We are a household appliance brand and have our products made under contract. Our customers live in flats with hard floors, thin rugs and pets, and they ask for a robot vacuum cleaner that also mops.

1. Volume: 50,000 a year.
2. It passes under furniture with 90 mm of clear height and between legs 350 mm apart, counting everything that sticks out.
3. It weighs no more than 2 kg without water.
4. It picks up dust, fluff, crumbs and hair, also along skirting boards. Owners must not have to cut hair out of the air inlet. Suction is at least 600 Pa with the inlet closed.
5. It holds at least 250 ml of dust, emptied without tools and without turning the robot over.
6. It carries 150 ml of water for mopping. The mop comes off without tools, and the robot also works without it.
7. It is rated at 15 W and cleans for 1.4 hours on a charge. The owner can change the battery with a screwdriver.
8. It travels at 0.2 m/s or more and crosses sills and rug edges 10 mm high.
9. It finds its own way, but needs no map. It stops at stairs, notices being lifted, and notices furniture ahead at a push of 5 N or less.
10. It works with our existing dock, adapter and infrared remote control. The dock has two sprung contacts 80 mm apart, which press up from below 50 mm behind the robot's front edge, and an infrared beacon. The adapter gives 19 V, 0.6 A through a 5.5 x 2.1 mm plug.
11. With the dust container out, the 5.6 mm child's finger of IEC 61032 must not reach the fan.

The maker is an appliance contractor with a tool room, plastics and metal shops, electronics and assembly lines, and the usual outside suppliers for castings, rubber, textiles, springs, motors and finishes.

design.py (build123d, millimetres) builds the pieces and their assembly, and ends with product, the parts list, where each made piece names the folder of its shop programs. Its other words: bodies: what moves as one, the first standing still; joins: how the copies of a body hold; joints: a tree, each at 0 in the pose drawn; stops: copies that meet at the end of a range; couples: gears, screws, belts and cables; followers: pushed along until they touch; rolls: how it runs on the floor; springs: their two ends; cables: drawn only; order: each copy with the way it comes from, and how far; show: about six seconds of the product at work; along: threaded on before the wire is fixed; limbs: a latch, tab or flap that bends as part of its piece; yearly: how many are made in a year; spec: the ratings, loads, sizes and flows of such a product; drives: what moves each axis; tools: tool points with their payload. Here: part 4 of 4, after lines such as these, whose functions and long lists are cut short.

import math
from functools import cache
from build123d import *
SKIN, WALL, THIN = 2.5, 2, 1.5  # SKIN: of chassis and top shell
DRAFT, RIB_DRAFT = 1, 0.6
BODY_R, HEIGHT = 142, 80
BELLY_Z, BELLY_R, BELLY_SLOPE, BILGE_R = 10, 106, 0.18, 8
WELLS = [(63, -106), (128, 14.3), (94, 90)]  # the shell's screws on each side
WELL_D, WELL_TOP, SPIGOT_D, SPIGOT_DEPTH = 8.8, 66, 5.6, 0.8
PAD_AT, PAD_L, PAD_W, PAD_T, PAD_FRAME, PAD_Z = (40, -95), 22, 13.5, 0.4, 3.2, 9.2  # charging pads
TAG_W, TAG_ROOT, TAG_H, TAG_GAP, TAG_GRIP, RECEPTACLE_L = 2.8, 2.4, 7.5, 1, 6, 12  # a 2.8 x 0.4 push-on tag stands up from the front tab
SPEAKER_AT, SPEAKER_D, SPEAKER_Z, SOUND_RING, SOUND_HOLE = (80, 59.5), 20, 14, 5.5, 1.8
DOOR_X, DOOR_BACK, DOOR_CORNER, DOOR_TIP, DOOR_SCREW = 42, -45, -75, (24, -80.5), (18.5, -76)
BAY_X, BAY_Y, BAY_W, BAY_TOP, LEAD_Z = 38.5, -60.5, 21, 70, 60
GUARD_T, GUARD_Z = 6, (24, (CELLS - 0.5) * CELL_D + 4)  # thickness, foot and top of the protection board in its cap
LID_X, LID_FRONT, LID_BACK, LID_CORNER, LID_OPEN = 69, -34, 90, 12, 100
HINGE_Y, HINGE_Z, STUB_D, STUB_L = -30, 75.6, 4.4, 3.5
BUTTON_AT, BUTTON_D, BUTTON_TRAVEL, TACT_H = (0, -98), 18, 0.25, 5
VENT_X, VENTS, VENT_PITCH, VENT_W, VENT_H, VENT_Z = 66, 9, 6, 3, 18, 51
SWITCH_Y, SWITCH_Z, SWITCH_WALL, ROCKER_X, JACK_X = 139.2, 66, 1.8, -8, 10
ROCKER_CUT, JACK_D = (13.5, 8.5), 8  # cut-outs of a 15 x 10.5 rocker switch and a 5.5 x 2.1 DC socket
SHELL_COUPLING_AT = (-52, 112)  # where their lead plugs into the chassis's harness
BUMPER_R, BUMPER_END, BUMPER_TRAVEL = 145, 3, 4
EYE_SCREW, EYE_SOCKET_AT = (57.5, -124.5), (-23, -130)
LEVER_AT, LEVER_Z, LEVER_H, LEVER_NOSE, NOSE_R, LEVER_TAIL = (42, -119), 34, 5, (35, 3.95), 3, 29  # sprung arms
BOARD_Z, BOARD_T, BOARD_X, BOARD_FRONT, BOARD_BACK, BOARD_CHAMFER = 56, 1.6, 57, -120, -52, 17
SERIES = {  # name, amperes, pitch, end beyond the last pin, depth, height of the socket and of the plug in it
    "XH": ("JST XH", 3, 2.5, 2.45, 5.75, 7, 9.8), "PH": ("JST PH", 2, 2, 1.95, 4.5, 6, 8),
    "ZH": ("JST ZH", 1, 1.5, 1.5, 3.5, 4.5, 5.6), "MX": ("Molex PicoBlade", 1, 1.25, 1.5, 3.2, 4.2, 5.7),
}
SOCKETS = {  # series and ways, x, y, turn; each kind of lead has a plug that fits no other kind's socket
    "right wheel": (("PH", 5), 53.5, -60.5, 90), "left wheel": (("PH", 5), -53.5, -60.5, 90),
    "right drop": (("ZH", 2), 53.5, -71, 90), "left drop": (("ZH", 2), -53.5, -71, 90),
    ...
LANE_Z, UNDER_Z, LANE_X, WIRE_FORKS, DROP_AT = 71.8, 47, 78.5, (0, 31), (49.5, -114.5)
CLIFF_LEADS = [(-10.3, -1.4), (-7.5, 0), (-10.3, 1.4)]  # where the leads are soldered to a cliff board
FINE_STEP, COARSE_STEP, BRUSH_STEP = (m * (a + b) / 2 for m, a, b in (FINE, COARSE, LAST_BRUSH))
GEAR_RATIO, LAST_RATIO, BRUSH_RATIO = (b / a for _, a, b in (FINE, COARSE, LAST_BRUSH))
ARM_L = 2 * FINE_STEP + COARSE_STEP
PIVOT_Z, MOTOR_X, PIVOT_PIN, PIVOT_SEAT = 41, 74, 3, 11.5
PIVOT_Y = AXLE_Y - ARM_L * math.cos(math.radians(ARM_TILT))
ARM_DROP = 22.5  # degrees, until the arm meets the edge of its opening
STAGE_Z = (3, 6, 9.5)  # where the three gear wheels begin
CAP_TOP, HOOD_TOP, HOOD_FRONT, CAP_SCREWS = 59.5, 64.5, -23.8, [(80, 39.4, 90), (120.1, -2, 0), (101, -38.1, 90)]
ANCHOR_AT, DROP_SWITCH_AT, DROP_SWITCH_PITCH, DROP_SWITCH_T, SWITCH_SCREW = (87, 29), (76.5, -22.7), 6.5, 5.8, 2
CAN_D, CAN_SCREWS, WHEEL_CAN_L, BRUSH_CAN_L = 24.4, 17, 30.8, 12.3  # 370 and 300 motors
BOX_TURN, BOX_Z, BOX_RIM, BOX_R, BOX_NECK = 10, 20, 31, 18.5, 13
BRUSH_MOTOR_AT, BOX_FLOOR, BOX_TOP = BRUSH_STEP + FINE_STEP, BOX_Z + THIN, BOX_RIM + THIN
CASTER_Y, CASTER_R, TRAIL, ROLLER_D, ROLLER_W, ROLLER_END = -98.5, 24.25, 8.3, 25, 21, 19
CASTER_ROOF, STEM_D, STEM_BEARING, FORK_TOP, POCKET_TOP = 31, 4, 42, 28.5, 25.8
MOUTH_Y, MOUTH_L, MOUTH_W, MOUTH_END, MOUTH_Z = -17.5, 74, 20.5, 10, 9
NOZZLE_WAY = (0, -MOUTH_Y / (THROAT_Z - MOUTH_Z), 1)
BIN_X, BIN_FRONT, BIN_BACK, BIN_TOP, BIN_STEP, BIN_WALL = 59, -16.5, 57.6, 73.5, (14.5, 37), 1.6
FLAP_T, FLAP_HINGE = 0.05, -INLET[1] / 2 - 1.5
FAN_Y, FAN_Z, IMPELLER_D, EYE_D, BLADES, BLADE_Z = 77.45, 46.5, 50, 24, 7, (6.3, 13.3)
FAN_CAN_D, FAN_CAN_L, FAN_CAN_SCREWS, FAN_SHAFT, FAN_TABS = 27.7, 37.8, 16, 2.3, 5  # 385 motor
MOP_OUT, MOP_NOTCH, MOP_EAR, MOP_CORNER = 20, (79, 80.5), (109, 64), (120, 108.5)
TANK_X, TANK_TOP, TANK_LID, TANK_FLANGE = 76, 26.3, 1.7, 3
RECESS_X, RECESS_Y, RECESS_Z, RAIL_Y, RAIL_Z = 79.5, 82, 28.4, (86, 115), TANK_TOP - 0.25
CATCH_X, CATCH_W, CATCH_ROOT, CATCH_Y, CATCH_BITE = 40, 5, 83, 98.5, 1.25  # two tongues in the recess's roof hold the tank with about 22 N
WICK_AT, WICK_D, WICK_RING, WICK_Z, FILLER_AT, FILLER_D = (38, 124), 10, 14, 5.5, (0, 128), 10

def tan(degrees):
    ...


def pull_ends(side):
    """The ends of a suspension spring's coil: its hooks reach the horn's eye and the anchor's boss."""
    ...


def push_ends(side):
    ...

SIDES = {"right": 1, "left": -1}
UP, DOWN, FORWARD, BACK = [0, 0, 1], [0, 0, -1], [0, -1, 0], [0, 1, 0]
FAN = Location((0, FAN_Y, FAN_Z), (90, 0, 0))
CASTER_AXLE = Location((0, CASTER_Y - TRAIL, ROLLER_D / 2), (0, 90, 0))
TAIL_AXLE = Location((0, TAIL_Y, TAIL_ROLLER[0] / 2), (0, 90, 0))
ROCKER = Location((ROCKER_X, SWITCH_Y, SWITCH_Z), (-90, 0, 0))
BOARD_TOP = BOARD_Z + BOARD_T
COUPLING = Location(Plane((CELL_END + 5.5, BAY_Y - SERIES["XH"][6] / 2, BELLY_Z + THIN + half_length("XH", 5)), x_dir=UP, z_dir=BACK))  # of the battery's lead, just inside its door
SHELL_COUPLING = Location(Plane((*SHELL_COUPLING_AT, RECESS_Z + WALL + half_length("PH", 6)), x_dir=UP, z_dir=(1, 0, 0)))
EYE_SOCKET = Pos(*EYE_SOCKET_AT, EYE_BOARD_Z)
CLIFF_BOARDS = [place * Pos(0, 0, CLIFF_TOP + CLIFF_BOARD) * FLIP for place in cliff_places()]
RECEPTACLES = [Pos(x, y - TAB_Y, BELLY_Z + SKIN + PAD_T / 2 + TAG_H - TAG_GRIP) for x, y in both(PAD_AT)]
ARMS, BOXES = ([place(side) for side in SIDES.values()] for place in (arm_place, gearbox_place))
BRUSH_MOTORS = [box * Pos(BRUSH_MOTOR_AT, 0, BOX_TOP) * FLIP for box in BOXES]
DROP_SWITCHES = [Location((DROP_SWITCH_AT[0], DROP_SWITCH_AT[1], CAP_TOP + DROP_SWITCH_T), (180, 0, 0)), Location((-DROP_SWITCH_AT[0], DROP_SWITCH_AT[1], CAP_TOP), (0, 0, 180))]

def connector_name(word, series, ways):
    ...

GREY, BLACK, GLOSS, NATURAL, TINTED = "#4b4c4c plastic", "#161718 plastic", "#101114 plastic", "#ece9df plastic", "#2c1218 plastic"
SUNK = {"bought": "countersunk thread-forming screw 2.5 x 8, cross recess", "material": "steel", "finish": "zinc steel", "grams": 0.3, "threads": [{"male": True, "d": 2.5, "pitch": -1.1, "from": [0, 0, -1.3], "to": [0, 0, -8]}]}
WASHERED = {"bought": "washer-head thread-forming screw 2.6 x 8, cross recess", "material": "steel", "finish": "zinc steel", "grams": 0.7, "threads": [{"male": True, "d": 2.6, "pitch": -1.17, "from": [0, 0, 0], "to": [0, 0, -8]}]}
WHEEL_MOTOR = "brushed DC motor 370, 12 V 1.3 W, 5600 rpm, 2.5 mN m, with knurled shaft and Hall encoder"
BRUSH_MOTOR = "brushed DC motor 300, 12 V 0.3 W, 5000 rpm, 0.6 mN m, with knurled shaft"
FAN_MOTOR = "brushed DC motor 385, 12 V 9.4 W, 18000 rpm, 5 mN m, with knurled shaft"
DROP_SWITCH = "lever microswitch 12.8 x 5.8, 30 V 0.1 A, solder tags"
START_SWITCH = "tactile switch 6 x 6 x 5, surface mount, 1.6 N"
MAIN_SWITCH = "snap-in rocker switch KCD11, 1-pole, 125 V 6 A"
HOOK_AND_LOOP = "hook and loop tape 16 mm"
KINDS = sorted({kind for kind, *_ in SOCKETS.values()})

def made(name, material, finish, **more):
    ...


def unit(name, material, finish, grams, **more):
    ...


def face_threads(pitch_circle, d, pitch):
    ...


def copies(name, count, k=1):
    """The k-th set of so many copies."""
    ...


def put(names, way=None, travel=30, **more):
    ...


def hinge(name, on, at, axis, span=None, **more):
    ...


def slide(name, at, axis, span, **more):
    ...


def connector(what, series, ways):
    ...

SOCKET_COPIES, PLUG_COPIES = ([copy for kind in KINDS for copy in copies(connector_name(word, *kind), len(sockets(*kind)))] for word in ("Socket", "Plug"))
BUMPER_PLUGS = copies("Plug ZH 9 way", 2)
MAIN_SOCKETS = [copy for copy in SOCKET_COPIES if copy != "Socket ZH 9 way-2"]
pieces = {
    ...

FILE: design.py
    **made("Fan housing", "ABS", "#9aa0a8 plastic"), **made("Fan cover", "ABS", "#9aa0a8 plastic"), **made("Impeller", "acetal (POM)", NATURAL), **made("Impeller shroud", "acetal (POM)", NATURAL),
    **made("Motor sleeve", "rubber NR", "black rubber"), **made("Motor clamp", "ABS", BLACK),
    **made("Bumper", "ABS", GREY), **made("Bumper strip", "ABS", GREY), **made("Dock window", "PC", TINTED), **made("Visor", "PC", TINTED), **made("Buffer", "rubber EPDM", "dark grey rubber"),
    **made("Right bumper arm", "acetal (POM)", BLACK), **made("Left bumper arm", "acetal (POM)", BLACK),
    **made("Top shell", "ABS", GREY), **made("Top panel", "ABS", GLOSS), **made("Lid", "ABS", GLOSS), **made("Button", "PC", "#c9ced4 plastic"),
    **made("Mop tray", "ABS", "#2b2d2e plastic"), **made("Tank lid", "ABS", "#2b2d2e plastic"), **made("Fill plug", "silicone", "grey rubber"), **made("Mop roller", "acetal (POM)", TINTED),
    **made("Wick", "felt", "white felt"), **made("Wick ring", "ABS", BLACK), **made("Mop pad", "fabric", "#969e9c fabric"),
    **{f"{name} screw": {"bought": "TAPPING 2.6x8"} for name in ("Wheel", "Cap", "Clamp")},
    **{f"{name} screw": {"bought": "TAPPING 2.2x6.5"} for name in ("Board", "Bumper board", "Brush cover")},
    "Brush case screw": {"bought": "TAPPING 2.6x10"}, "Cliff screw": {"bought": "TAPPING 2.2x8"}, "Switch screw": {"bought": "TAPPING 2x10"},
    "Shell screw": {"bought": "TAPPING 2.6x8", "finish": "blackened steel"}, "Brush screw": {"bought": "TAPPING 2.2x8", "finish": "blackened steel"},
    **{f"{name} screw": SUNK for name in ("Door", "Fan cover")},
    **{f"{name} screw": {**SUNK, "finish": "blackened steel"} for name in ("Sensor cover", "Gearcase", "Strip")},
    "Anchor screw": {**WASHERED, "finish": "blackened steel"}, "Arm screw": WASHERED,
    # The motors' screws are bought with a patch of thread lock, which their codes leave out
    "Wheel motor screw": {"bought": "ISO7045 M3x4"}, "Brush motor screw": {"bought": "ISO7045 M2x3"}, "Fan motor screw": {"bought": "ISO7045 M2.5x4"},
    "First gear pin": {"bought": "ISO2338 2x12"}, "Second gear pin": {"bought": "ISO2338 2x20"}, "Brush gear pin": {"bought": "ISO2338 2x12"},
    "Pivot pin": {"bought": "ISO2338 3x8"}, "Caster axle": {"bought": "ISO2338 3x28"}, "Mop roller pin": {"bought": "ISO2338 2x12"},
    "Caster washer": {"bought": "NYLON M4"}, "Caster clip": {"bought": "DIN6799 3.2"}, "Lid magnet": {"bought": "MAGNET 6x1"}, "Mop magnet": {"bought": "MAGNET 10x3"},
    "Axle bush": unit("sintered bronze bush 8 x 12 x 8", "sintered bronze", "bronze", 3.3),
    "Wheel motor": unit(WHEEL_MOTOR, "steel", "zinc steel", 52, threads=face_threads(CAN_SCREWS, 3, 0.5)), "Wheel motor shaft": unit(WHEEL_MOTOR, "steel", "steel", 2),
    "Brush motor": unit(BRUSH_MOTOR, "steel", "zinc steel", 21.6, threads=face_threads(CAN_SCREWS, 2, 0.4)), "Brush motor shaft": unit(BRUSH_MOTOR, "steel", "steel", 0.5),
    "Fan motor": unit(FAN_MOTOR, "steel", "zinc steel", 75, threads=face_threads(FAN_CAN_SCREWS, 2.5, 0.45)), "Fan motor shaft": unit(FAN_MOTOR, "steel", "steel", 1.6),
    "Drop switch": unit(DROP_SWITCH, "pbt", "black plastic", 0.5), "Drop switch lever": unit(DROP_SWITCH, "stainless steel 301", "stainless steel", 0.1),
    "Start switch": unit(START_SWITCH, "pa6", "black plastic", 0.25), "Start switch plunger": unit(START_SWITCH, "pom", "grey plastic", 0.03),
    "Main switch": unit(MAIN_SWITCH, "pa66", "black plastic", 1.4), "Main switch rocker": unit(MAIN_SWITCH, "pa66", "black plastic", 0.5),
    "Jack": {"bought": "JACK 5.5x2.1"},
    "Jack nut": unit("panel nut M8 x 1", "brass", "nickel", 0.9, threads=[{"male": False, "d": JACK_D, "pitch": 1, "from": [0, 0, 0], "to": [0, 0, 2]}]),
    "Speaker": unit("loudspeaker 20 mm with film cone, 32 ohm 0.25 W", "steel", "blackened steel", 2.5),
    "Battery": unit("lithium-ion battery pack, 3 cells 18650, 11.1 V 2.2 Ah, with protection board and thermistor", "cells in a PVC sleeve", "#2a62c8 plastic", 145),
    "Battery socket": connector("in-line socket", "XH", 5), "Battery plug": connector("keyed plug", "XH", 5),
    "Shell socket": connector("in-line socket", "PH", 6), "Shell plug": connector("keyed plug", "PH", 6),
    "Pad receptacle": unit("push-on crimp receptacle for a 2.8 x 0.4 tag, 3 A", "brass", "nickel", 0.3),
    "Light barrier": unit("slotted light barrier ITR9608", "pc", "black plastic", 0.7),
    **{connector_name("Socket", *kind): connector("board socket", *kind) for kind in KINDS},
    **{connector_name("Plug", *kind): connector("keyed plug", *kind) for kind in KINDS},
    "Tuft": unit("bundle of nylon bristles 0.2 x 50", "PA6", "#77797a plastic", 0.4, flexible=True),  # straight as bought; drawn as seven strands, bent by the floor
    "Bin seal": unit("self-adhesive soft EPDM sponge strip 4 x 2, by the metre", "foam", "dark grey foam", 0.4),
    "Filter pleats": unit("pleated fine filter paper, class E10", "paper", "white paper", 3),
    "Mop binding": unit("polyester binding tape 8 mm, by the metre", "fabric", "#aab2b0 fabric", 1.2),
    "Hook tape": unit(HOOK_AND_LOOP, "fabric", "black fabric", 0.3), "Loop tape": unit(HOOK_AND_LOOP, "fabric", "grey fabric", 0.3),
}

bodies = {
    "frame": ["Chassis-1"],
    "caster": ["Caster fork-1", "Caster stem-1", "Caster clip-1", "Caster axle-1", "Caster washer-1"],
    "caster roller": ["Caster roller-1"],
    "fan": ["Fan motor shaft-1", "Impeller-1", "Impeller shroud-1"],
    "bumper": ["Bumper-1", "Bumper strip-1", "Dock window-1", "Visor-1", "Buffer-1", "Bumper board-1", "Socket ZH 9 way-2", BUMPER_PLUGS[1], *copies("Eye hood", 4), *copies("Strip screw", 6), *copies("Bumper board screw", 2)],
    "lid": ["Lid-1", *copies("Lid magnet", 2, 2)],
    "bin": ["Bin-1", "Bin cover-1", "Bin seal-1", "Flap-1", "Inlet gasket-1", "Filter frame-1", "Filter pleats-1", "Filter gasket-1", "Prefilter-1"],
    "button": ["Button-1", "Start switch plunger-1"],
    "main switch": ["Main switch rocker-1"],
    "mop": ["Mop tray-1", "Tank lid-1", "Fill plug-1", "Mop pad-1", "Mop binding-1", "Mop roller pin-1", *copies("Wick", 2), *copies("Wick ring", 2), *copies("Mop magnet", 2, 2), *copies("Hook tape", 3), *copies("Loop tape", 3)],
    "mop roller": ["Mop roller-1"],
}
joints = [
    hinge("caster", "frame", (0, CASTER_Y, CASTER_ROOF + 5), UP),
    hinge("caster roller", "caster", CASTER_AXLE.position, [1, 0, 0]),
    hinge("fan", "frame", FAN.position, BACK),
    slide("bumper", (0, WELLS[0][1], WELL_TOP), BACK, [0, BUMPER_TRAVEL]),  # a knock from one side also rocks it by a degree, which trips that side alone
    hinge("lid", "frame", (0, HINGE_Y, HINGE_Z), [1, 0, 0], [0, LID_OPEN], holds_by="hand"),  # two pairs of magnets keep it shut, and its weight keeps it open
    slide("bin", (0, 20, FAN_Z), UP, [0, 75], comes_out=True, after={"lid": LID_OPEN}, holds_by="hand"),
    slide("button", (*BUTTON_AT, HEIGHT - 2), DOWN, [0, BUTTON_TRAVEL]),
    hinge("main switch", "frame", (ROCKER * Pos(0, 0, 0.75)).position, DOWN, [0, 22]),
    slide("mop", (0, RAIL_Y[1], TANK_TOP), FORWARD, [-45, MOP_OUT], comes_out=True),  # two catches and two pairs of magnets keep it seated with about 30 N
    hinge("mop roller", "mop", TAIL_AXLE.position, [1, 0, 0]),
]
joins = [
    ["Sensor cover-1", "Chassis-1", "stake"], ["Nozzle-1", "Chassis-1", "weld"], ["Speaker-1", "Chassis-1", "glue"], ["Battery pad-1", "Chassis-1", "glue"],
    *[[pad, "Chassis-1", "stake"] for pad in copies("Charging pad", 2)],  # their tabs are folded over the floor, not upset
    *[[f"Pad receptacle-{k}", f"Charging pad-{k}", "press"] for k in (1, 2)], *[[f"Cliff window-{k}", f"Cliff housing-{k}", "glue"] for k in (1, 2, 3)],
    *[[part, "Chassis-1", "glue"] for part in (*copies("Mop magnet", 2), "Shell socket-1")],
    ["Battery socket-1", "Battery door-1", "rests"],  # it hangs on its wires, and lies on the door
    ["Caster stem-1", "Caster fork-1", "press"], ["Caster axle-1", "Caster fork-1", "snap"],
    ["Impeller-1", "Fan motor shaft-1", "press"], ["Impeller shroud-1", "Impeller-1", "weld"], ["Fan gasket-1", "Fan cover-1", "glue"],
    ["Motor sleeve-1", "Fan motor-1", "press"], ["Motor clamp-1", "Motor sleeve-1", "clamp"],
    ["Bin seal-1", "Bin cover-1", "glue"], ["Bin cover-1", "Bin-1", "snap"], ["Flap-1", "Bin-1", "glue"], ["Inlet gasket-1", "Bin-1", "glue"],
    ["Filter pleats-1", "Filter frame-1", "glue"], ["Filter gasket-1", "Filter frame-1", "glue"], ["Prefilter-1", "Filter frame-1", "press"],
    ["Dock window-1", "Bumper strip-1", "glue"], ["Visor-1", "Bumper-1", "glue"], ["Buffer-1", "Bumper-1", "glue"],
    *[[hood, "Bumper board-1", "glue"] for hood in copies("Eye hood", 4)], ["Socket ZH 9 way-2", "Bumper board-1", "solder"],
    ["Top panel-1", "Top shell-1", "glue"], ["Main switch-1", "Top shell-1", "snap"],
    *[[magnet, holder, "glue"] for k, holder in enumerate(("Top shell-1", "Lid-1"), 1) for magnet in copies("Lid magnet", 2, k)],
    ["Button-1", "Start switch plunger-1", "rests"],
    *[[part, "Main board-1", "solder"] for part in ("Start switch-1", *copies("Light barrier", 2), *MAIN_SOCKETS)],
    # Plugs hold by their sprung contacts and a friction lock, which aren't drawn
    *[[*pair, "press"] for pair in zip(PLUG_COPIES, SOCKET_COPIES)], ["Battery plug-1", "Battery socket-1", "press"], ["Shell plug-1", "Shell socket-1", "press"],
    ["Tank lid-1", "Mop tray-1", "weld"], ["Fill plug-1", "Tank lid-1", "press"], ["Mop roller pin-1", "Mop tray-1", "snap"], ["Mop binding-1", "Mop pad-1", "sew"],
    *[[ring, "Mop tray-1", "weld"] for ring in copies("Wick ring", 2)], *[[f"Wick-{k}", f"Wick ring-{k}", "press"] for k in (1, 2)],
    *[[magnet, "Tank lid-1", "glue"] for magnet in copies("Mop magnet", 2, 2)],
    *[[tape, "Mop tray-1", "glue"] for tape in copies("Hook tape", 3)], *[[tape, "Mop pad-1", "sew"] for tape in copies("Loop tape", 3)],
]
stops = [
    {"joint": "bumper", "at": 0, "between": ["Bumper-1", "Top shell-1"]}, {"joint": "bumper", "at": BUMPER_TRAVEL, "between": ["Bumper-1", "Top shell-1"]},
    {"joint": "bumper", "at": 0, "between": ["Bumper strip-1", "Chassis-1"]},
    {"joint": "lid", "at": 0, "between": ["Lid-1", "Top shell-1"]}, {"joint": "lid", "at": LID_OPEN, "between": ["Lid-1", "Right wheel cap-1"]},
    {"joint": "bin", "at": 0, "between": ["Bin-1", "Chassis-1"]}, {"joint": "mop", "at": MOP_OUT, "between": ["Tank lid-1", "Chassis-1"]},
]
# Torques are the motors' through their gears, at 0.9 a stage. Peaks: the wheels at their bridges' 0.36 A, the brushes stalled, the fan at 2 A.
drives = [{"joint": "fan", "by": ["Fan motor-1", "Fan motor shaft-1"], "rated": 0.005, "peak": 0.009, "speed": 84000}]
limbs = [{"name": "flap", "of": "Flap-1", "box": [[-30, FLAP_HINGE, -1], [30, 10, 1]], "at": [0, FLAP_HINGE, BIN_STEP[1] + BIN_WALL + FLAP_T / 2], "axis": [1, 0, 0], "range": [0, 40]}]
couples, followers, springs, arm_steps, brush_steps, lever_steps = [], [], [], [], [], []

for k, (word, side) in enumerate(SIDES.items(), 1):
    arm, wheel, brush, lever, case, cover, cap = f"{word} arm", f"{word} wheel", f"{word} brush", f"{word} bumper arm", *(f"{word.title()} {n}-1" for n in ("gearcase", "gear cover", "wheel cap"))
    one = lambda *names: [f"{name}-{k}" for name in names]
    on_arm = lambda x: (ARMS[k - 1] * Pos(x, 0, STAGE_Z[1])).position
    in_box = lambda x: (BOXES[k - 1] * Pos(x, 0, BOX_RIM - 5)).position
    out, inward, across, feeler = [side, 0, 0], [-side, 0, 0], [1, 0, 0], f"{word.title()} bumper arm-1"
    bodies |= {
        arm: [case, cover, *one("Wheel motor", "First gear pin", "Second gear pin", "Pivot pin", "Axle bush"), *copies("Gearcase screw", 3, k), *copies("Wheel motor screw", 2, k)],
        wheel: one("Output gear", "Wheel hub", "Tyre", "Wheel screw"),
        f"{wheel} second gear": one("Second gear"), f"{wheel} first gear": one("First gear"), f"{wheel} rotor": one("Wheel motor shaft", "Pinion"),
        brush: [*one("Brush gear", "Brush hub", "Brush screw"), *copies("Tuft", 3, k)],
        f"{brush} first gear": [f"First gear-{k + 2}"], f"{brush} rotor": [f"Brush motor shaft-{k}", f"Pinion-{k + 2}"],
        lever: [feeler], f"{word} drop switch": one("Drop switch lever"),
    }
    joints += [
        hinge(arm, "frame", on_arm(0), [-1, 0, 0], [0, ARM_DROP], lifted=True),
        hinge(wheel, arm, on_arm(ARM_L), across), hinge(f"{wheel} second gear", arm, on_arm(2 * FINE_STEP), across),
        hinge(f"{wheel} first gear", arm, on_arm(FINE_STEP), across), hinge(f"{wheel} rotor", arm, on_arm(0), across),
        hinge(brush, "frame", in_box(0), [0, 0, -side]), hinge(f"{brush} first gear", "frame", in_box(BRUSH_STEP), [0, 0, -side]),
        hinge(f"{brush} rotor", "frame", in_box(BRUSH_MOTOR_AT), [0, 0, -side]),
        hinge(lever, "frame", (side * LEVER_AT[0], LEVER_AT[1], LEVER_Z + LEVER_H / 2), [0, 0, side], [0, 7]),
        hinge(f"{word} drop switch", "frame", (DROP_SWITCHES[k - 1] * Pos(-5.4, 5.3, 2.9)).position, [0, 0, side], [0, 10.5]),
    ]
    joins += [
        [f"Pinion-{k}", f"Wheel motor shaft-{k}", "press"], [f"Pinion-{k + 2}", f"Brush motor shaft-{k}", "press"], [f"Tyre-{k}", f"Wheel hub-{k}", "overmould"],
        # Pins and bush are light presses; a floor or shoulder at each end keeps them in even if the press relaxes
        *[[part, cover, "press"] for part in one("First gear pin", "Pivot pin", "Axle bush")], [f"Second gear pin-{k}", case, "press"],
        [*one("Brush gear pin", "Brush cover"), "press"], *[[f"Brush hub-{k}", tuft, "overmould"] for tuft in copies("Tuft", 3, k)],
    ]
    stops += [{"joint": arm, "at": 0, "between": [cover, cap]}, {"joint": arm, "at": ARM_DROP, "between": [case, "Chassis-1"]}]
    couples += [
        {"follows": f"{wheel} second gear", "drive": wheel, "ratio": -LAST_RATIO, "between": one("Second gear", "Output gear")},
        {"follows": f"{wheel} first gear", "drive": f"{wheel} second gear", "ratio": -GEAR_RATIO, "between": one("First gear", "Second gear")},
        {"follows": f"{wheel} rotor", "drive": f"{wheel} first gear", "ratio": -GEAR_RATIO, "between": one("Pinion", "First gear")},
        {"follows": f"{brush} first gear", "drive": brush, "ratio": -BRUSH_RATIO, "between": [f"First gear-{k + 2}", f"Brush gear-{k}"]},
        {"follows": f"{brush} rotor", "drive": f"{brush} first gear", "ratio": -GEAR_RATIO, "between": [f"Pinion-{k + 2}", f"First gear-{k + 2}"]},
    ]
    drives += [
        {"joint": wheel, "by": one("Wheel motor", "Wheel motor shaft"), "rated": 0.11, "peak": 0.3, "speed": 520},
        {"joint": brush, "by": one("Brush motor", "Brush motor shaft"), "rated": 0.012, "peak": 0.06, "speed": 1140},
    ]
    followers += [{"joint": lever, "between": [feeler, "Bumper-1"], "toward": -1}, {"joint": f"{word} drop switch", "between": [f"Drop switch lever-{k}", case], "toward": -1}]
    limbs.append({"name": f"{word} mop catch", "of": "Chassis-1", "box": [[side * CATCH_X - CATCH_W / 2 - 0.6, CATCH_ROOT, TANK_TOP], [side * CATCH_X + CATCH_W / 2 + 0.6, CATCH_Y + 4.4, RECESS_Z + WALL + 0.5]],
                  "at": [side * CATCH_X, CATCH_ROOT, RECESS_Z + WALL / 2], "axis": across, "range": [0, 6]})
    followers.append({"joint": f"{word} mop catch", "between": ["Chassis-1", "Tank lid-1"], "toward": -1})
    springs += [
        {"copy": f"Suspension spring-{k}", "from": [arm, list(pull_ends(side)[0])], "to": ["frame", list(pull_ends(side)[1])]},
        {"copy": f"Bumper spring-{k}", "from": ["frame", list(push_ends(side)[0])], "to": [lever, list(push_ends(side)[1])]},
    ]
    arm_steps += [
        {"group": f"{word} cover", "steps": [put(cover), put(one("Axle bush"), inward), put(one("Pivot pin"), out)]},
        {"group": wheel, "steps": [put(one("Wheel hub")), put(one("Tyre"), out)]},
        {"group": arm, "steps": [
            put(case), put(one("Wheel motor", "Wheel motor shaft"), inward), put(copies("Wheel motor screw", 2, k), out), put(one("Pinion"), out),
            put(one("First gear pin", "Second gear pin"), out), put(one("First gear"), out), put(one("Second gear"), out), put(one("Output gear"), out, 40),
            put(f"@{word} cover", out), put(copies("Gearcase screw", 3, k), out), put(f"@{wheel}", out), put(one("Wheel screw"), out)]},
        put(f"@{arm}", UP, 80), put(cap, UP, 40), put(copies("Cap screw", 3, k), UP, 40), put(one("Drop switch", "Drop switch lever"), UP), put(copies("Switch screw", 2, k), UP),
        put(one("Suspension spring"), UP), put(one("Anchor screw"), UP),  # the spring is hooked in the horn's eye, and drawn back over its anchor
    ]
    brush_steps += [
        {"group": f"{brush} drive", "steps": [
            put(one("Brush cover")), put(one("Brush motor", "Brush motor shaft"), UP), put(copies("Brush motor screw", 2, k), DOWN), put(f"Pinion-{k + 2}", DOWN),
            put(one("Brush gear pin"), DOWN), put(f"First gear-{k + 2}", DOWN), put(one("Brush gear"), DOWN), put(one("Brush case"), DOWN), put(copies("Brush cover screw", 2, k), UP)]},
        put(f"@{brush} drive", UP, 65), put(copies("Brush case screw", 3, k), UP, 50),
    ]
    lever_steps += [{"group": lever, "steps": [put(feeler), put(one("Bumper spring"), inward)]}, put(f"@{lever}", UP, 45), put(one("Arm screw"), UP, 45)]

# Tyres and brush hubs are moulded over their inserts, though they are listed as put on
order = [
    put("Chassis-1"), put("Nozzle-1", list(NOZZLE_WAY), 30), put(copies("Charging pad", 2), DOWN), put(copies("Pad receptacle", 2), UP, 60),
    put("Speaker-1", UP, 60), put(copies("Mop magnet", 2), UP, 50), put("Shell socket-1", UP, 50),
    put("Sensor cover-1", DOWN), put(copies("Sensor cover screw", 2), DOWN),
    *[step for k in (1, 2, 3) for step in ({"group": f"cliff cup {k}", "steps": [put(f"Cliff housing-{k}"), put(f"Cliff window-{k}", DOWN)]}, put(f"@cliff cup {k}", UP, 60))],
    put(copies("Cliff board", 3), UP, 60), put(copies("Cliff screw", 3), UP, 60),
    {"group": "roller", "steps": [put("Caster roller-1"), put("Caster axle-1", [1, 0, 0])]},
    {"group": "caster", "steps": [put("Caster fork-1"), put("Caster stem-1", DOWN, 40), put("Caster washer-1", UP), put("@roller", DOWN)]},
    put("@caster", DOWN, 40), put("Caster clip-1", path=[[-8, 0, 0], [0, 0, 35]]),
    *arm_steps, *brush_steps,
    {"group": "impeller", "steps": [put("Impeller-1"), put("Impeller shroud-1", FORWARD)]},
    {"group": "fan", "steps": [
        put("Fan housing-1"), put(["Fan motor-1", "Fan motor shaft-1"], BACK), put(copies("Fan motor screw", 2), FORWARD), put("@impeller", FORWARD), put("Fan cover-1", FORWARD),
        put(copies("Fan cover screw", 3), FORWARD), put("Fan gasket-1", FORWARD), put("Motor sleeve-1", BACK, 40)]},
    put("@fan", UP, 70), put("Motor clamp-1", UP, 35), put(copies("Clamp screw", 2), UP, 40), *lever_steps,
    {"group": "board", "steps": [
        put("Main board-1"), put(["Start switch-1", "Start switch plunger-1"], UP), put(MAIN_SOCKETS, UP), put(copies("Light barrier", 2), DOWN)]},
    put("@board", UP, 35), put(copies("Board screw", 4), UP),
    {"group": "coupling", "steps": [put("Battery socket-1"), put("Battery plug-1", BACK)]},  # both leads are long enough to mate it outside the door
    put("Battery pad-1", DOWN, 70), put("Battery-1", DOWN, 70), put("@coupling", DOWN),
    put("Battery door-1", turn={"at": [0, DOOR_BACK, BELLY_Z + THIN / 2], "axis": [1, 0, 0], "angle": 14}, path=[[0, -3.6, -0.9], [0, 0, -30]]), put(copies("Door screw", 2), DOWN),
    put([copy for copy in PLUG_COPIES if copy not in BUMPER_PLUGS], UP),
    {"group": "eyes", "steps": [put("Bumper board-1"), put("Socket ZH 9 way-2", UP), put(copies("Eye hood", 4), UP)]},
    {"group": "bumper", "steps": [put("Bumper-1"), put("Visor-1", FORWARD, 80), put("Buffer-1", FORWARD, 150), put("@eyes", BACK, 150), put(copies("Bumper board screw", 2), DOWN, 55)]},
    put("@bumper", FORWARD, 160),
    {"group": "strip", "steps": [put("Bumper strip-1"), put("Dock window-1", UP)]},
    put("@strip", DOWN), put(copies("Strip screw", 6), DOWN), put(BUMPER_PLUGS, UP),  # the strip's stops now hold the bumper, with its slots under the shell's posts
    {"group": "shell", "steps": [
        put("Top shell-1"), put(["Main switch-1", "Main switch rocker-1"], BACK), put("Jack-1", BACK), put("Jack nut-1", path=[[0, -14, 0], [0, 0, -30]]), put(copies("Lid magnet", 2), UP)]},
    put("Shell plug-1", [1, 0, 0], 10),  # on its service loop, while the shell is held above
    put("@shell", UP, 55), put(copies("Shell screw", 6), DOWN, 70), put("Button-1", UP),
    {"group": "filter", "steps": [put("Filter frame-1"), put("Filter pleats-1", FORWARD), put("Filter gasket-1", BACK), put("Prefilter-1", FORWARD)]},
    {"group": "bin cover", "steps": [put("Bin cover-1"), put("Bin seal-1", DOWN)]},
    {"group": "bin", "steps": [put("Bin-1"), put("Flap-1", UP, 40), put("Inlet gasket-1", DOWN), put("@filter", [0, tan(DRAFT), 1], 65), put("@bin cover", UP)]},
    put("@bin", UP, 75),
    {"group": "lid", "steps": [put("Lid-1"), put(copies("Lid magnet", 2, 2), DOWN)]},
    put("@lid", UP), put("Top panel-1", UP),
    *[step for k, word in enumerate(SIDES, 1) for step in (
        {"group": f"{word} brush", "steps": [put(copies("Tuft", 3, k)), put(f"Brush hub-{k}", UP)]}, put(f"@{word} brush", DOWN), put(f"Brush screw-{k}", DOWN))],
    {"group": "tail roller", "steps": [put("Mop roller-1"), put("Mop roller pin-1", [1, 0, 0])]},
    {"group": "pad", "steps": [put("Mop pad-1"), put("Mop binding-1", UP), put(copies("Loop tape", 3), UP)]},
    {"group": "mop", "steps": [
        put("Mop tray-1"), put("Tank lid-1", UP), put(copies("Mop magnet", 2, 2), UP), put("Fill plug-1", UP), put(copies("Wick ring", 2), DOWN), put(copies("Wick", 2), DOWN),
        put("@tail roller", DOWN), put(copies("Hook tape", 3), DOWN), put("@pad", DOWN)]},
    put("@mop", BACK, 90),
]


def lead(d, colour, *way, end="frame", last=2):
    """A cable through the corners of its way, each rounded to 3.3 diameters; its last stations move with the body `end`."""
    points = [Vector(p) for p in way]
    runs = [(b - a).normalized() for a, b in zip(points, points[1:])]
    stations = [(points[0], runs[0])]
    for corner, before, after in zip(points[1:], runs, runs[1:]):
        setback = 3.3 * d * tan(before.get_angle(after) / 2)
        stations += [(corner - before * setback, before), (corner + after * setback, after)]
    stations.append((points[-1], runs[-1]))
    tidy = lambda v: [round(c, 3) for c in v]
    return {"d": d, "finish": f"{colour} plastic", "through": [[end if k >= len(stations) - last else "frame", tidy(at), tidy(to)] for k, (at, to) in enumerate(stations)]}


def rising(name, height, pin=0):
    """The start of a way: straight up out of a plug, so many pitches from its middle."""
    (series, _), x, y, turn = SOCKETS[name]
    at = Vector(x, y) + Vector(pin * SERIES[series][2], 0).rotate(Axis.Z, turn)
    return (at.X, at.Y, BOARD_TOP + SERIES[series][6]), (at.X, at.Y, height)


def lane(name, side, layer, pin, row):
    """From a plug sideways onto the wheel cap, and back through its forks; row is -0.5 outside and 0.5 inside."""
    x, z = side * (LANE_X - 1.35 * row), LANE_Z + 1.3 * layer
    start = rising(name, z, pin)
    return *start, (x, start[1][1] - 2.5, z), (x, BIN_BACK, z)


def at_pin(place, series, pin, mated):
    """Where a wire enters the back of an in-line socket, or of the plug in it."""
    return (place * Pos(pin * SERIES[series][2], 0, SERIES[series][6] * mated)).position


# Rails
#   +BATT  11.1 V, 1.3 A in use, 3.2 A at all peaks together, 4 A slow fuse: battery -> coupling behind its door -> "battery" plug (two 3 A contacts a pole)
#          -> fuse -> "shell" plug and coupling (two 2 A contacts each way) -> main switch and back -> drivers, fan and brushes
#   RAW    19 V, 0.6 A from the dock ("pads" plug) or the adapter ("shell" plug), or else +BATT, each through a diode
#   CHARGE RAW behind a blocking diode -> charger chip, awake only on the dock or adapter, 0.5 A to 12.55 V
#          -> fuse -> battery; it needs neither the controller nor the main switch, wakes a flat pack with a trickle, and watches the pack's thermistor
#   +3V3   0.3 A at most, from a step-down converter on RAW -> controller, bumper board, loudspeaker; 0.5 mA from the pack in sleep
#   SENSE  +3V3 behind a MOSFET, off in sleep -> encoders, light barriers and all sensors' pull-ups
#   PULSE  +3V3 behind a MOSFET, pulsed -> the cliff boards' emitters
# Loads and inputs
#   wheel motors   0.15 A, limited to 0.36 A  an H-bridge each                   "wheel" plugs, 2 wires each
#   encoders       SENSE, 5 mA                timer inputs                       the same plugs, 3 wires each
#   brush motors   0.04 A, 0.16 A stalled     one MOSFET, diode and shunt        "brush" plugs, 2 wires each
#   fan motor      0.9 A, ramped under 2 A    MOSFET, diode and shunt            "fan" plug, 2 wires
#   drop switches  on COM and NC              inputs with pull-ups               "drop" plugs, 2 wires each
#   cliff boards   PULSE, 29 mA               an analogue input each             "cliff" plugs, 3 wires each
#   bumper board   3.3 V, 70 mA in pulses     four analogue, two digital inputs  "bumper" plugs, 9 wires
#   loudspeaker    32 ohm                     transistor on a timer output       "speaker" plug, 2 wires
# Infrared is read with the emitters on and off, and only the difference counts: daylight, a blinded receiver and a broken lead all read as "no floor".
# A push against a sill swings the wheel arms down, which helps it climb; a drop switch means "lifted" only if it stays open with the wheels stopped.
# The main switch breaks +BATT to all drives; the start button pauses them. There are no brakes.
# The fan's MOSFET is pulsed to give the motor 9.3 V at most, which holds it to 14,000 rpm on a full pack.
cables = []
for pin, colour in enumerate(("red", "black", "yellow", "white", "grey", "purple", "green", "blue", "orange"), -4):  # its long crosswise run takes the bumper's travel
    start, end, y = rising("bumper", LANE_Z, pin), at_pin(EYE_SOCKET, "ZH", pin, True), (SOCKETS["bumper"][2] + EYE_SOCKET_AT[1]) / 2 - 0.9 * pin
    cables.append(lead(0.8, colour, *start, (start[1][0], y, LANE_Z), (end.X, y, LANE_Z), (end.X, end.Y, LANE_Z), end, end="bumper", last=5))
for pin, colour in enumerate(("red", "red", "white", "black", "black"), -2):  # the board's lead has a loop to draw on, and the pack's is folded up the bay
    at_socket, at_plug = (at_pin(COUPLING, "XH", pin, mated) for mated in (False, True))
    x, beside, top, guard = at_plug.X - 1.2 * pin, BAY_W / 2 - 1.6, LANE_Z + 1.2, BELLY_Z + THIN + GUARD_Z[1]
    start, loop = rising("battery", top, pin), SOCKETS["battery"][2] - 16 + 1.2 * pin
    cables += [
        lead(1.1, colour, *start, (start[1][0], loop, top), (x, loop, top), (x, BAY_Y - beside, top), (x, BAY_Y - beside, at_socket.Z), at_socket),
        lead(1.1, colour, at_plug, (x, BAY_Y + beside, at_plug.Z), (x - 2.4, BAY_Y + beside, guard + 5), (x - 2.4, BAY_Y + 1, guard + 5), (x - 2.4, BAY_Y + 1, guard)),
    ]
for (pin, colour), spot in zip(((-1, "red"), (0, "yellow"), (1, "black")), CLIFF_LEADS):
    ahead, *sides = ((place * Pos(spot)).position for place in CLIFF_BOARDS)
    x, top, low = DROP_AT[0] - 1.2 * pin, LANE_Z + 0.6 - 1.2 * pin, UNDER_Z + 1.2 * pin
    cables.append(lead(1, colour, *rising("front cliff", top, pin), (x, DROP_AT[1], top), (x, DROP_AT[1], low), (ahead.X, ahead.Y, low - 2), ahead))
    for (word, side), pad in zip(SIDES.items(), sides):
        start = rising(f"{word} cliff", top, pin)
        cables.append(lead(1, colour, *start, (side * (84 - 1.5 * pin), start[1][1] + 3.5, top), (pad.X, pad.Y, low if pin else low + 8), pad))
for (pin, colour), receptacle in zip(((-0.5, "red"), (0.5, "black")), RECEPTACLES):
    s, x, y, tag = 2 * pin, -DROP_AT[0] - 1, DROP_AT[1] + 1 + 1.4 * pin, (receptacle * Pos(0, 0, RECEPTACLE_L)).position
    over = tag + (0, 0, 4.3)
    down = *rising("pads", LANE_Z + s, s), (x, y, LANE_Z + s), (x, y, UNDER_Z if s < 0 else over.Z)
    fan_z, back = FAN_Z - s * FAN_CAN_D / 3, FAN_Y + FAN_CAN_L + FAN_TABS
    cables += [
        lead(1.1, colour, *down, *([(PAD_AT[0] - 7, y, UNDER_Z), (PAD_AT[0] - 7, y, over.Z)] if s < 0 else []), over, tag),
        lead(1.3, colour, *lane("fan", 1, 1, pin, pin), (45, back + 2, 54 - pin * 6), (14, back + 7, fan_z), (0, back + 7, fan_z), (0, back, fan_z)),
        lead(0.8, colour, *lane("speaker", 1, -0.2, pin, pin), (SPEAKER_AT[0] + 2 - 2 * pin, SPEAKER_AT[1] + 8, LANE_Z - 0.3), (SPEAKER_AT[0] - 2 * pin, SPEAKER_AT[1] + 6, SPEAKER_Z + 3.1)),
    ]
SHELL_TAGS = [*[(ROCKER_X + x, SWITCH_Y - 16.5, SWITCH_Z + z) for x in (0, 5) for z in (-0.6, 0.6)], *[(JACK_X + x, SWITCH_Y - 13, SWITCH_Z) for x in (-1.6, 1.6)]]
for k, (colour, tag) in enumerate(zip(("red", "red", "orange", "orange", "yellow", "black"), SHELL_TAGS)):  # the shell's lead lies in a loop of 150 mm
    at_socket, at_plug = (at_pin(SHELL_COUPLING, "PH", k - 2.5, mated) for mated in (False, True))
    (x, y), z, last = SHELL_COUPLING_AT, at_plug.Z, tag[1] - 8 - 1.3 * (k // 2 if k < 4 else k + 1)
    cables += [
        lead(1.1, colour, *lane("shell", -1, k // 2, k - 2.5, k % 2 - 0.5), at_socket - (10, 0, 0), at_socket),
        lead(1.1, colour, at_plug, (x + 21, y, z), (x + 21, y - 28, z + 7), (x, y - 28, z + 13), (x, y - 1.3 * (k // 2), SWITCH_Z + 1.3 * (k - 3)), (tag[0], last, tag[2] + 1.3 * max(k - 3, 0)), tag),
    ]
for k, (word, side) in enumerate(SIDES.items()):
    encoder = side * (MOTOR_X - WHEEL_CAN_L - 2)
    for pin, colour in enumerate(("red", "black", "orange", "yellow", "blue"), -2):
        z, y = LANE_Z + 0.3 - 1.2 * pin, PIVOT_Y - 2 * pin
        cables.append(lead(1, colour, *rising(f"{word} wheel", z, pin), (encoder, y - 14, z), (encoder, y, PIVOT_Z + math.sqrt((CAN_D / 2 - 1) ** 2 - (2 * pin) ** 2)), end=f"{word} arm"))
    for pin, colour in ((-0.5, "red"), (0.5, "black")):
        start, tag = rising(f"{word} drop", LANE_Z - 2.5, pin), Vector(side * (DROP_SWITCH_AT[0] - 10.2 * pin), DROP_SWITCH_AT[1] + 5, CAP_TOP + 2.9)
        cables.append(lead(1, colour, *start, (tag.X, start[1][1], LANE_Z - 2.5), (tag.X, tag.Y + 5, LANE_Z - 2.5), tag + (0, 5, 0), tag))
        start, tag = rising(f"{word} brush", LANE_Z - 2.3, pin), (BRUSH_MOTORS[k] * Pos(-2 * pin * CAN_D / 3, 0, -BRUSH_CAN_L - 2.5)).position
        round_board = [(side * (BOARD_X + 5), start[1][1], LANE_Z - 2.3), (side * (BOARD_X + 5), start[1][1], tag.Z + 4), tag + (0, 0, 4)] if pin < 0 else [(tag.X, tag.Y, LANE_Z - 2.3)]
        cables.append(lead(1, colour, *start, *round_board, tag))

product = {
    "name": "3-in-1 robot vacuum with mop",
    "yearly": 50000,
    "pieces": pieces, "bodies": bodies, "joins": joins, "joints": joints, "stops": stops, "couples": couples, "followers": followers,
    "springs": springs, "drives": drives, "limbs": limbs, "cables": cables, "order": order,
    "rolls": {"along": FORWARD, "wheels": [["right wheel", "Tyre-1"], ["left wheel", "Tyre-2"], ["caster roller", "Caster roller-1"], ["mop roller", "Mop roller-1"]]},
    "tools": [{"on": "Mop tray-1", "at": [0, FILLER_AT[1], TANK_TOP / 2], "payload_kg": 0.15}],
    "show": [
        {"move": {"mop": MOP_OUT, "main switch": 22}, "seconds": 0.6},
        {"move": {"roll": 300, "caster": 180, "right brush": 1080, "left brush": 1080, "fan": 7200, "flap": 40}, "seconds": 2, "steady": True},
        {"move": {"bumper": BUMPER_TRAVEL}, "seconds": 0.3},
        {"move": {"bumper": 0, "caster": 0, "roll": 150, "right brush": 1800, "left brush": 1800, "fan": 10800}, "seconds": 1, "steady": True},
        {"move": {"flap": 0, "lid": LID_OPEN}, "seconds": 0.8},
        {"move": {"bin": 70}, "seconds": 0.8},
    ],
    "spec": {"size": [None, None, HEIGHT], "grams": 1700, "volts": 11.1, "watts": 15, "run_hours": 1.4,
             "flows": [{"of": "air", "in": [0, MOUTH_Y + 1, MOUTH_Z + 1.5], "out": [-VENT_X, 124, VENT_Z], "open": {"flap": 40}},
                       {"of": "water", "in": [*FILLER_AT, TANK_TOP - 6], "out": [*WICK_AT, WICK_Z + 0.5]}]},
}
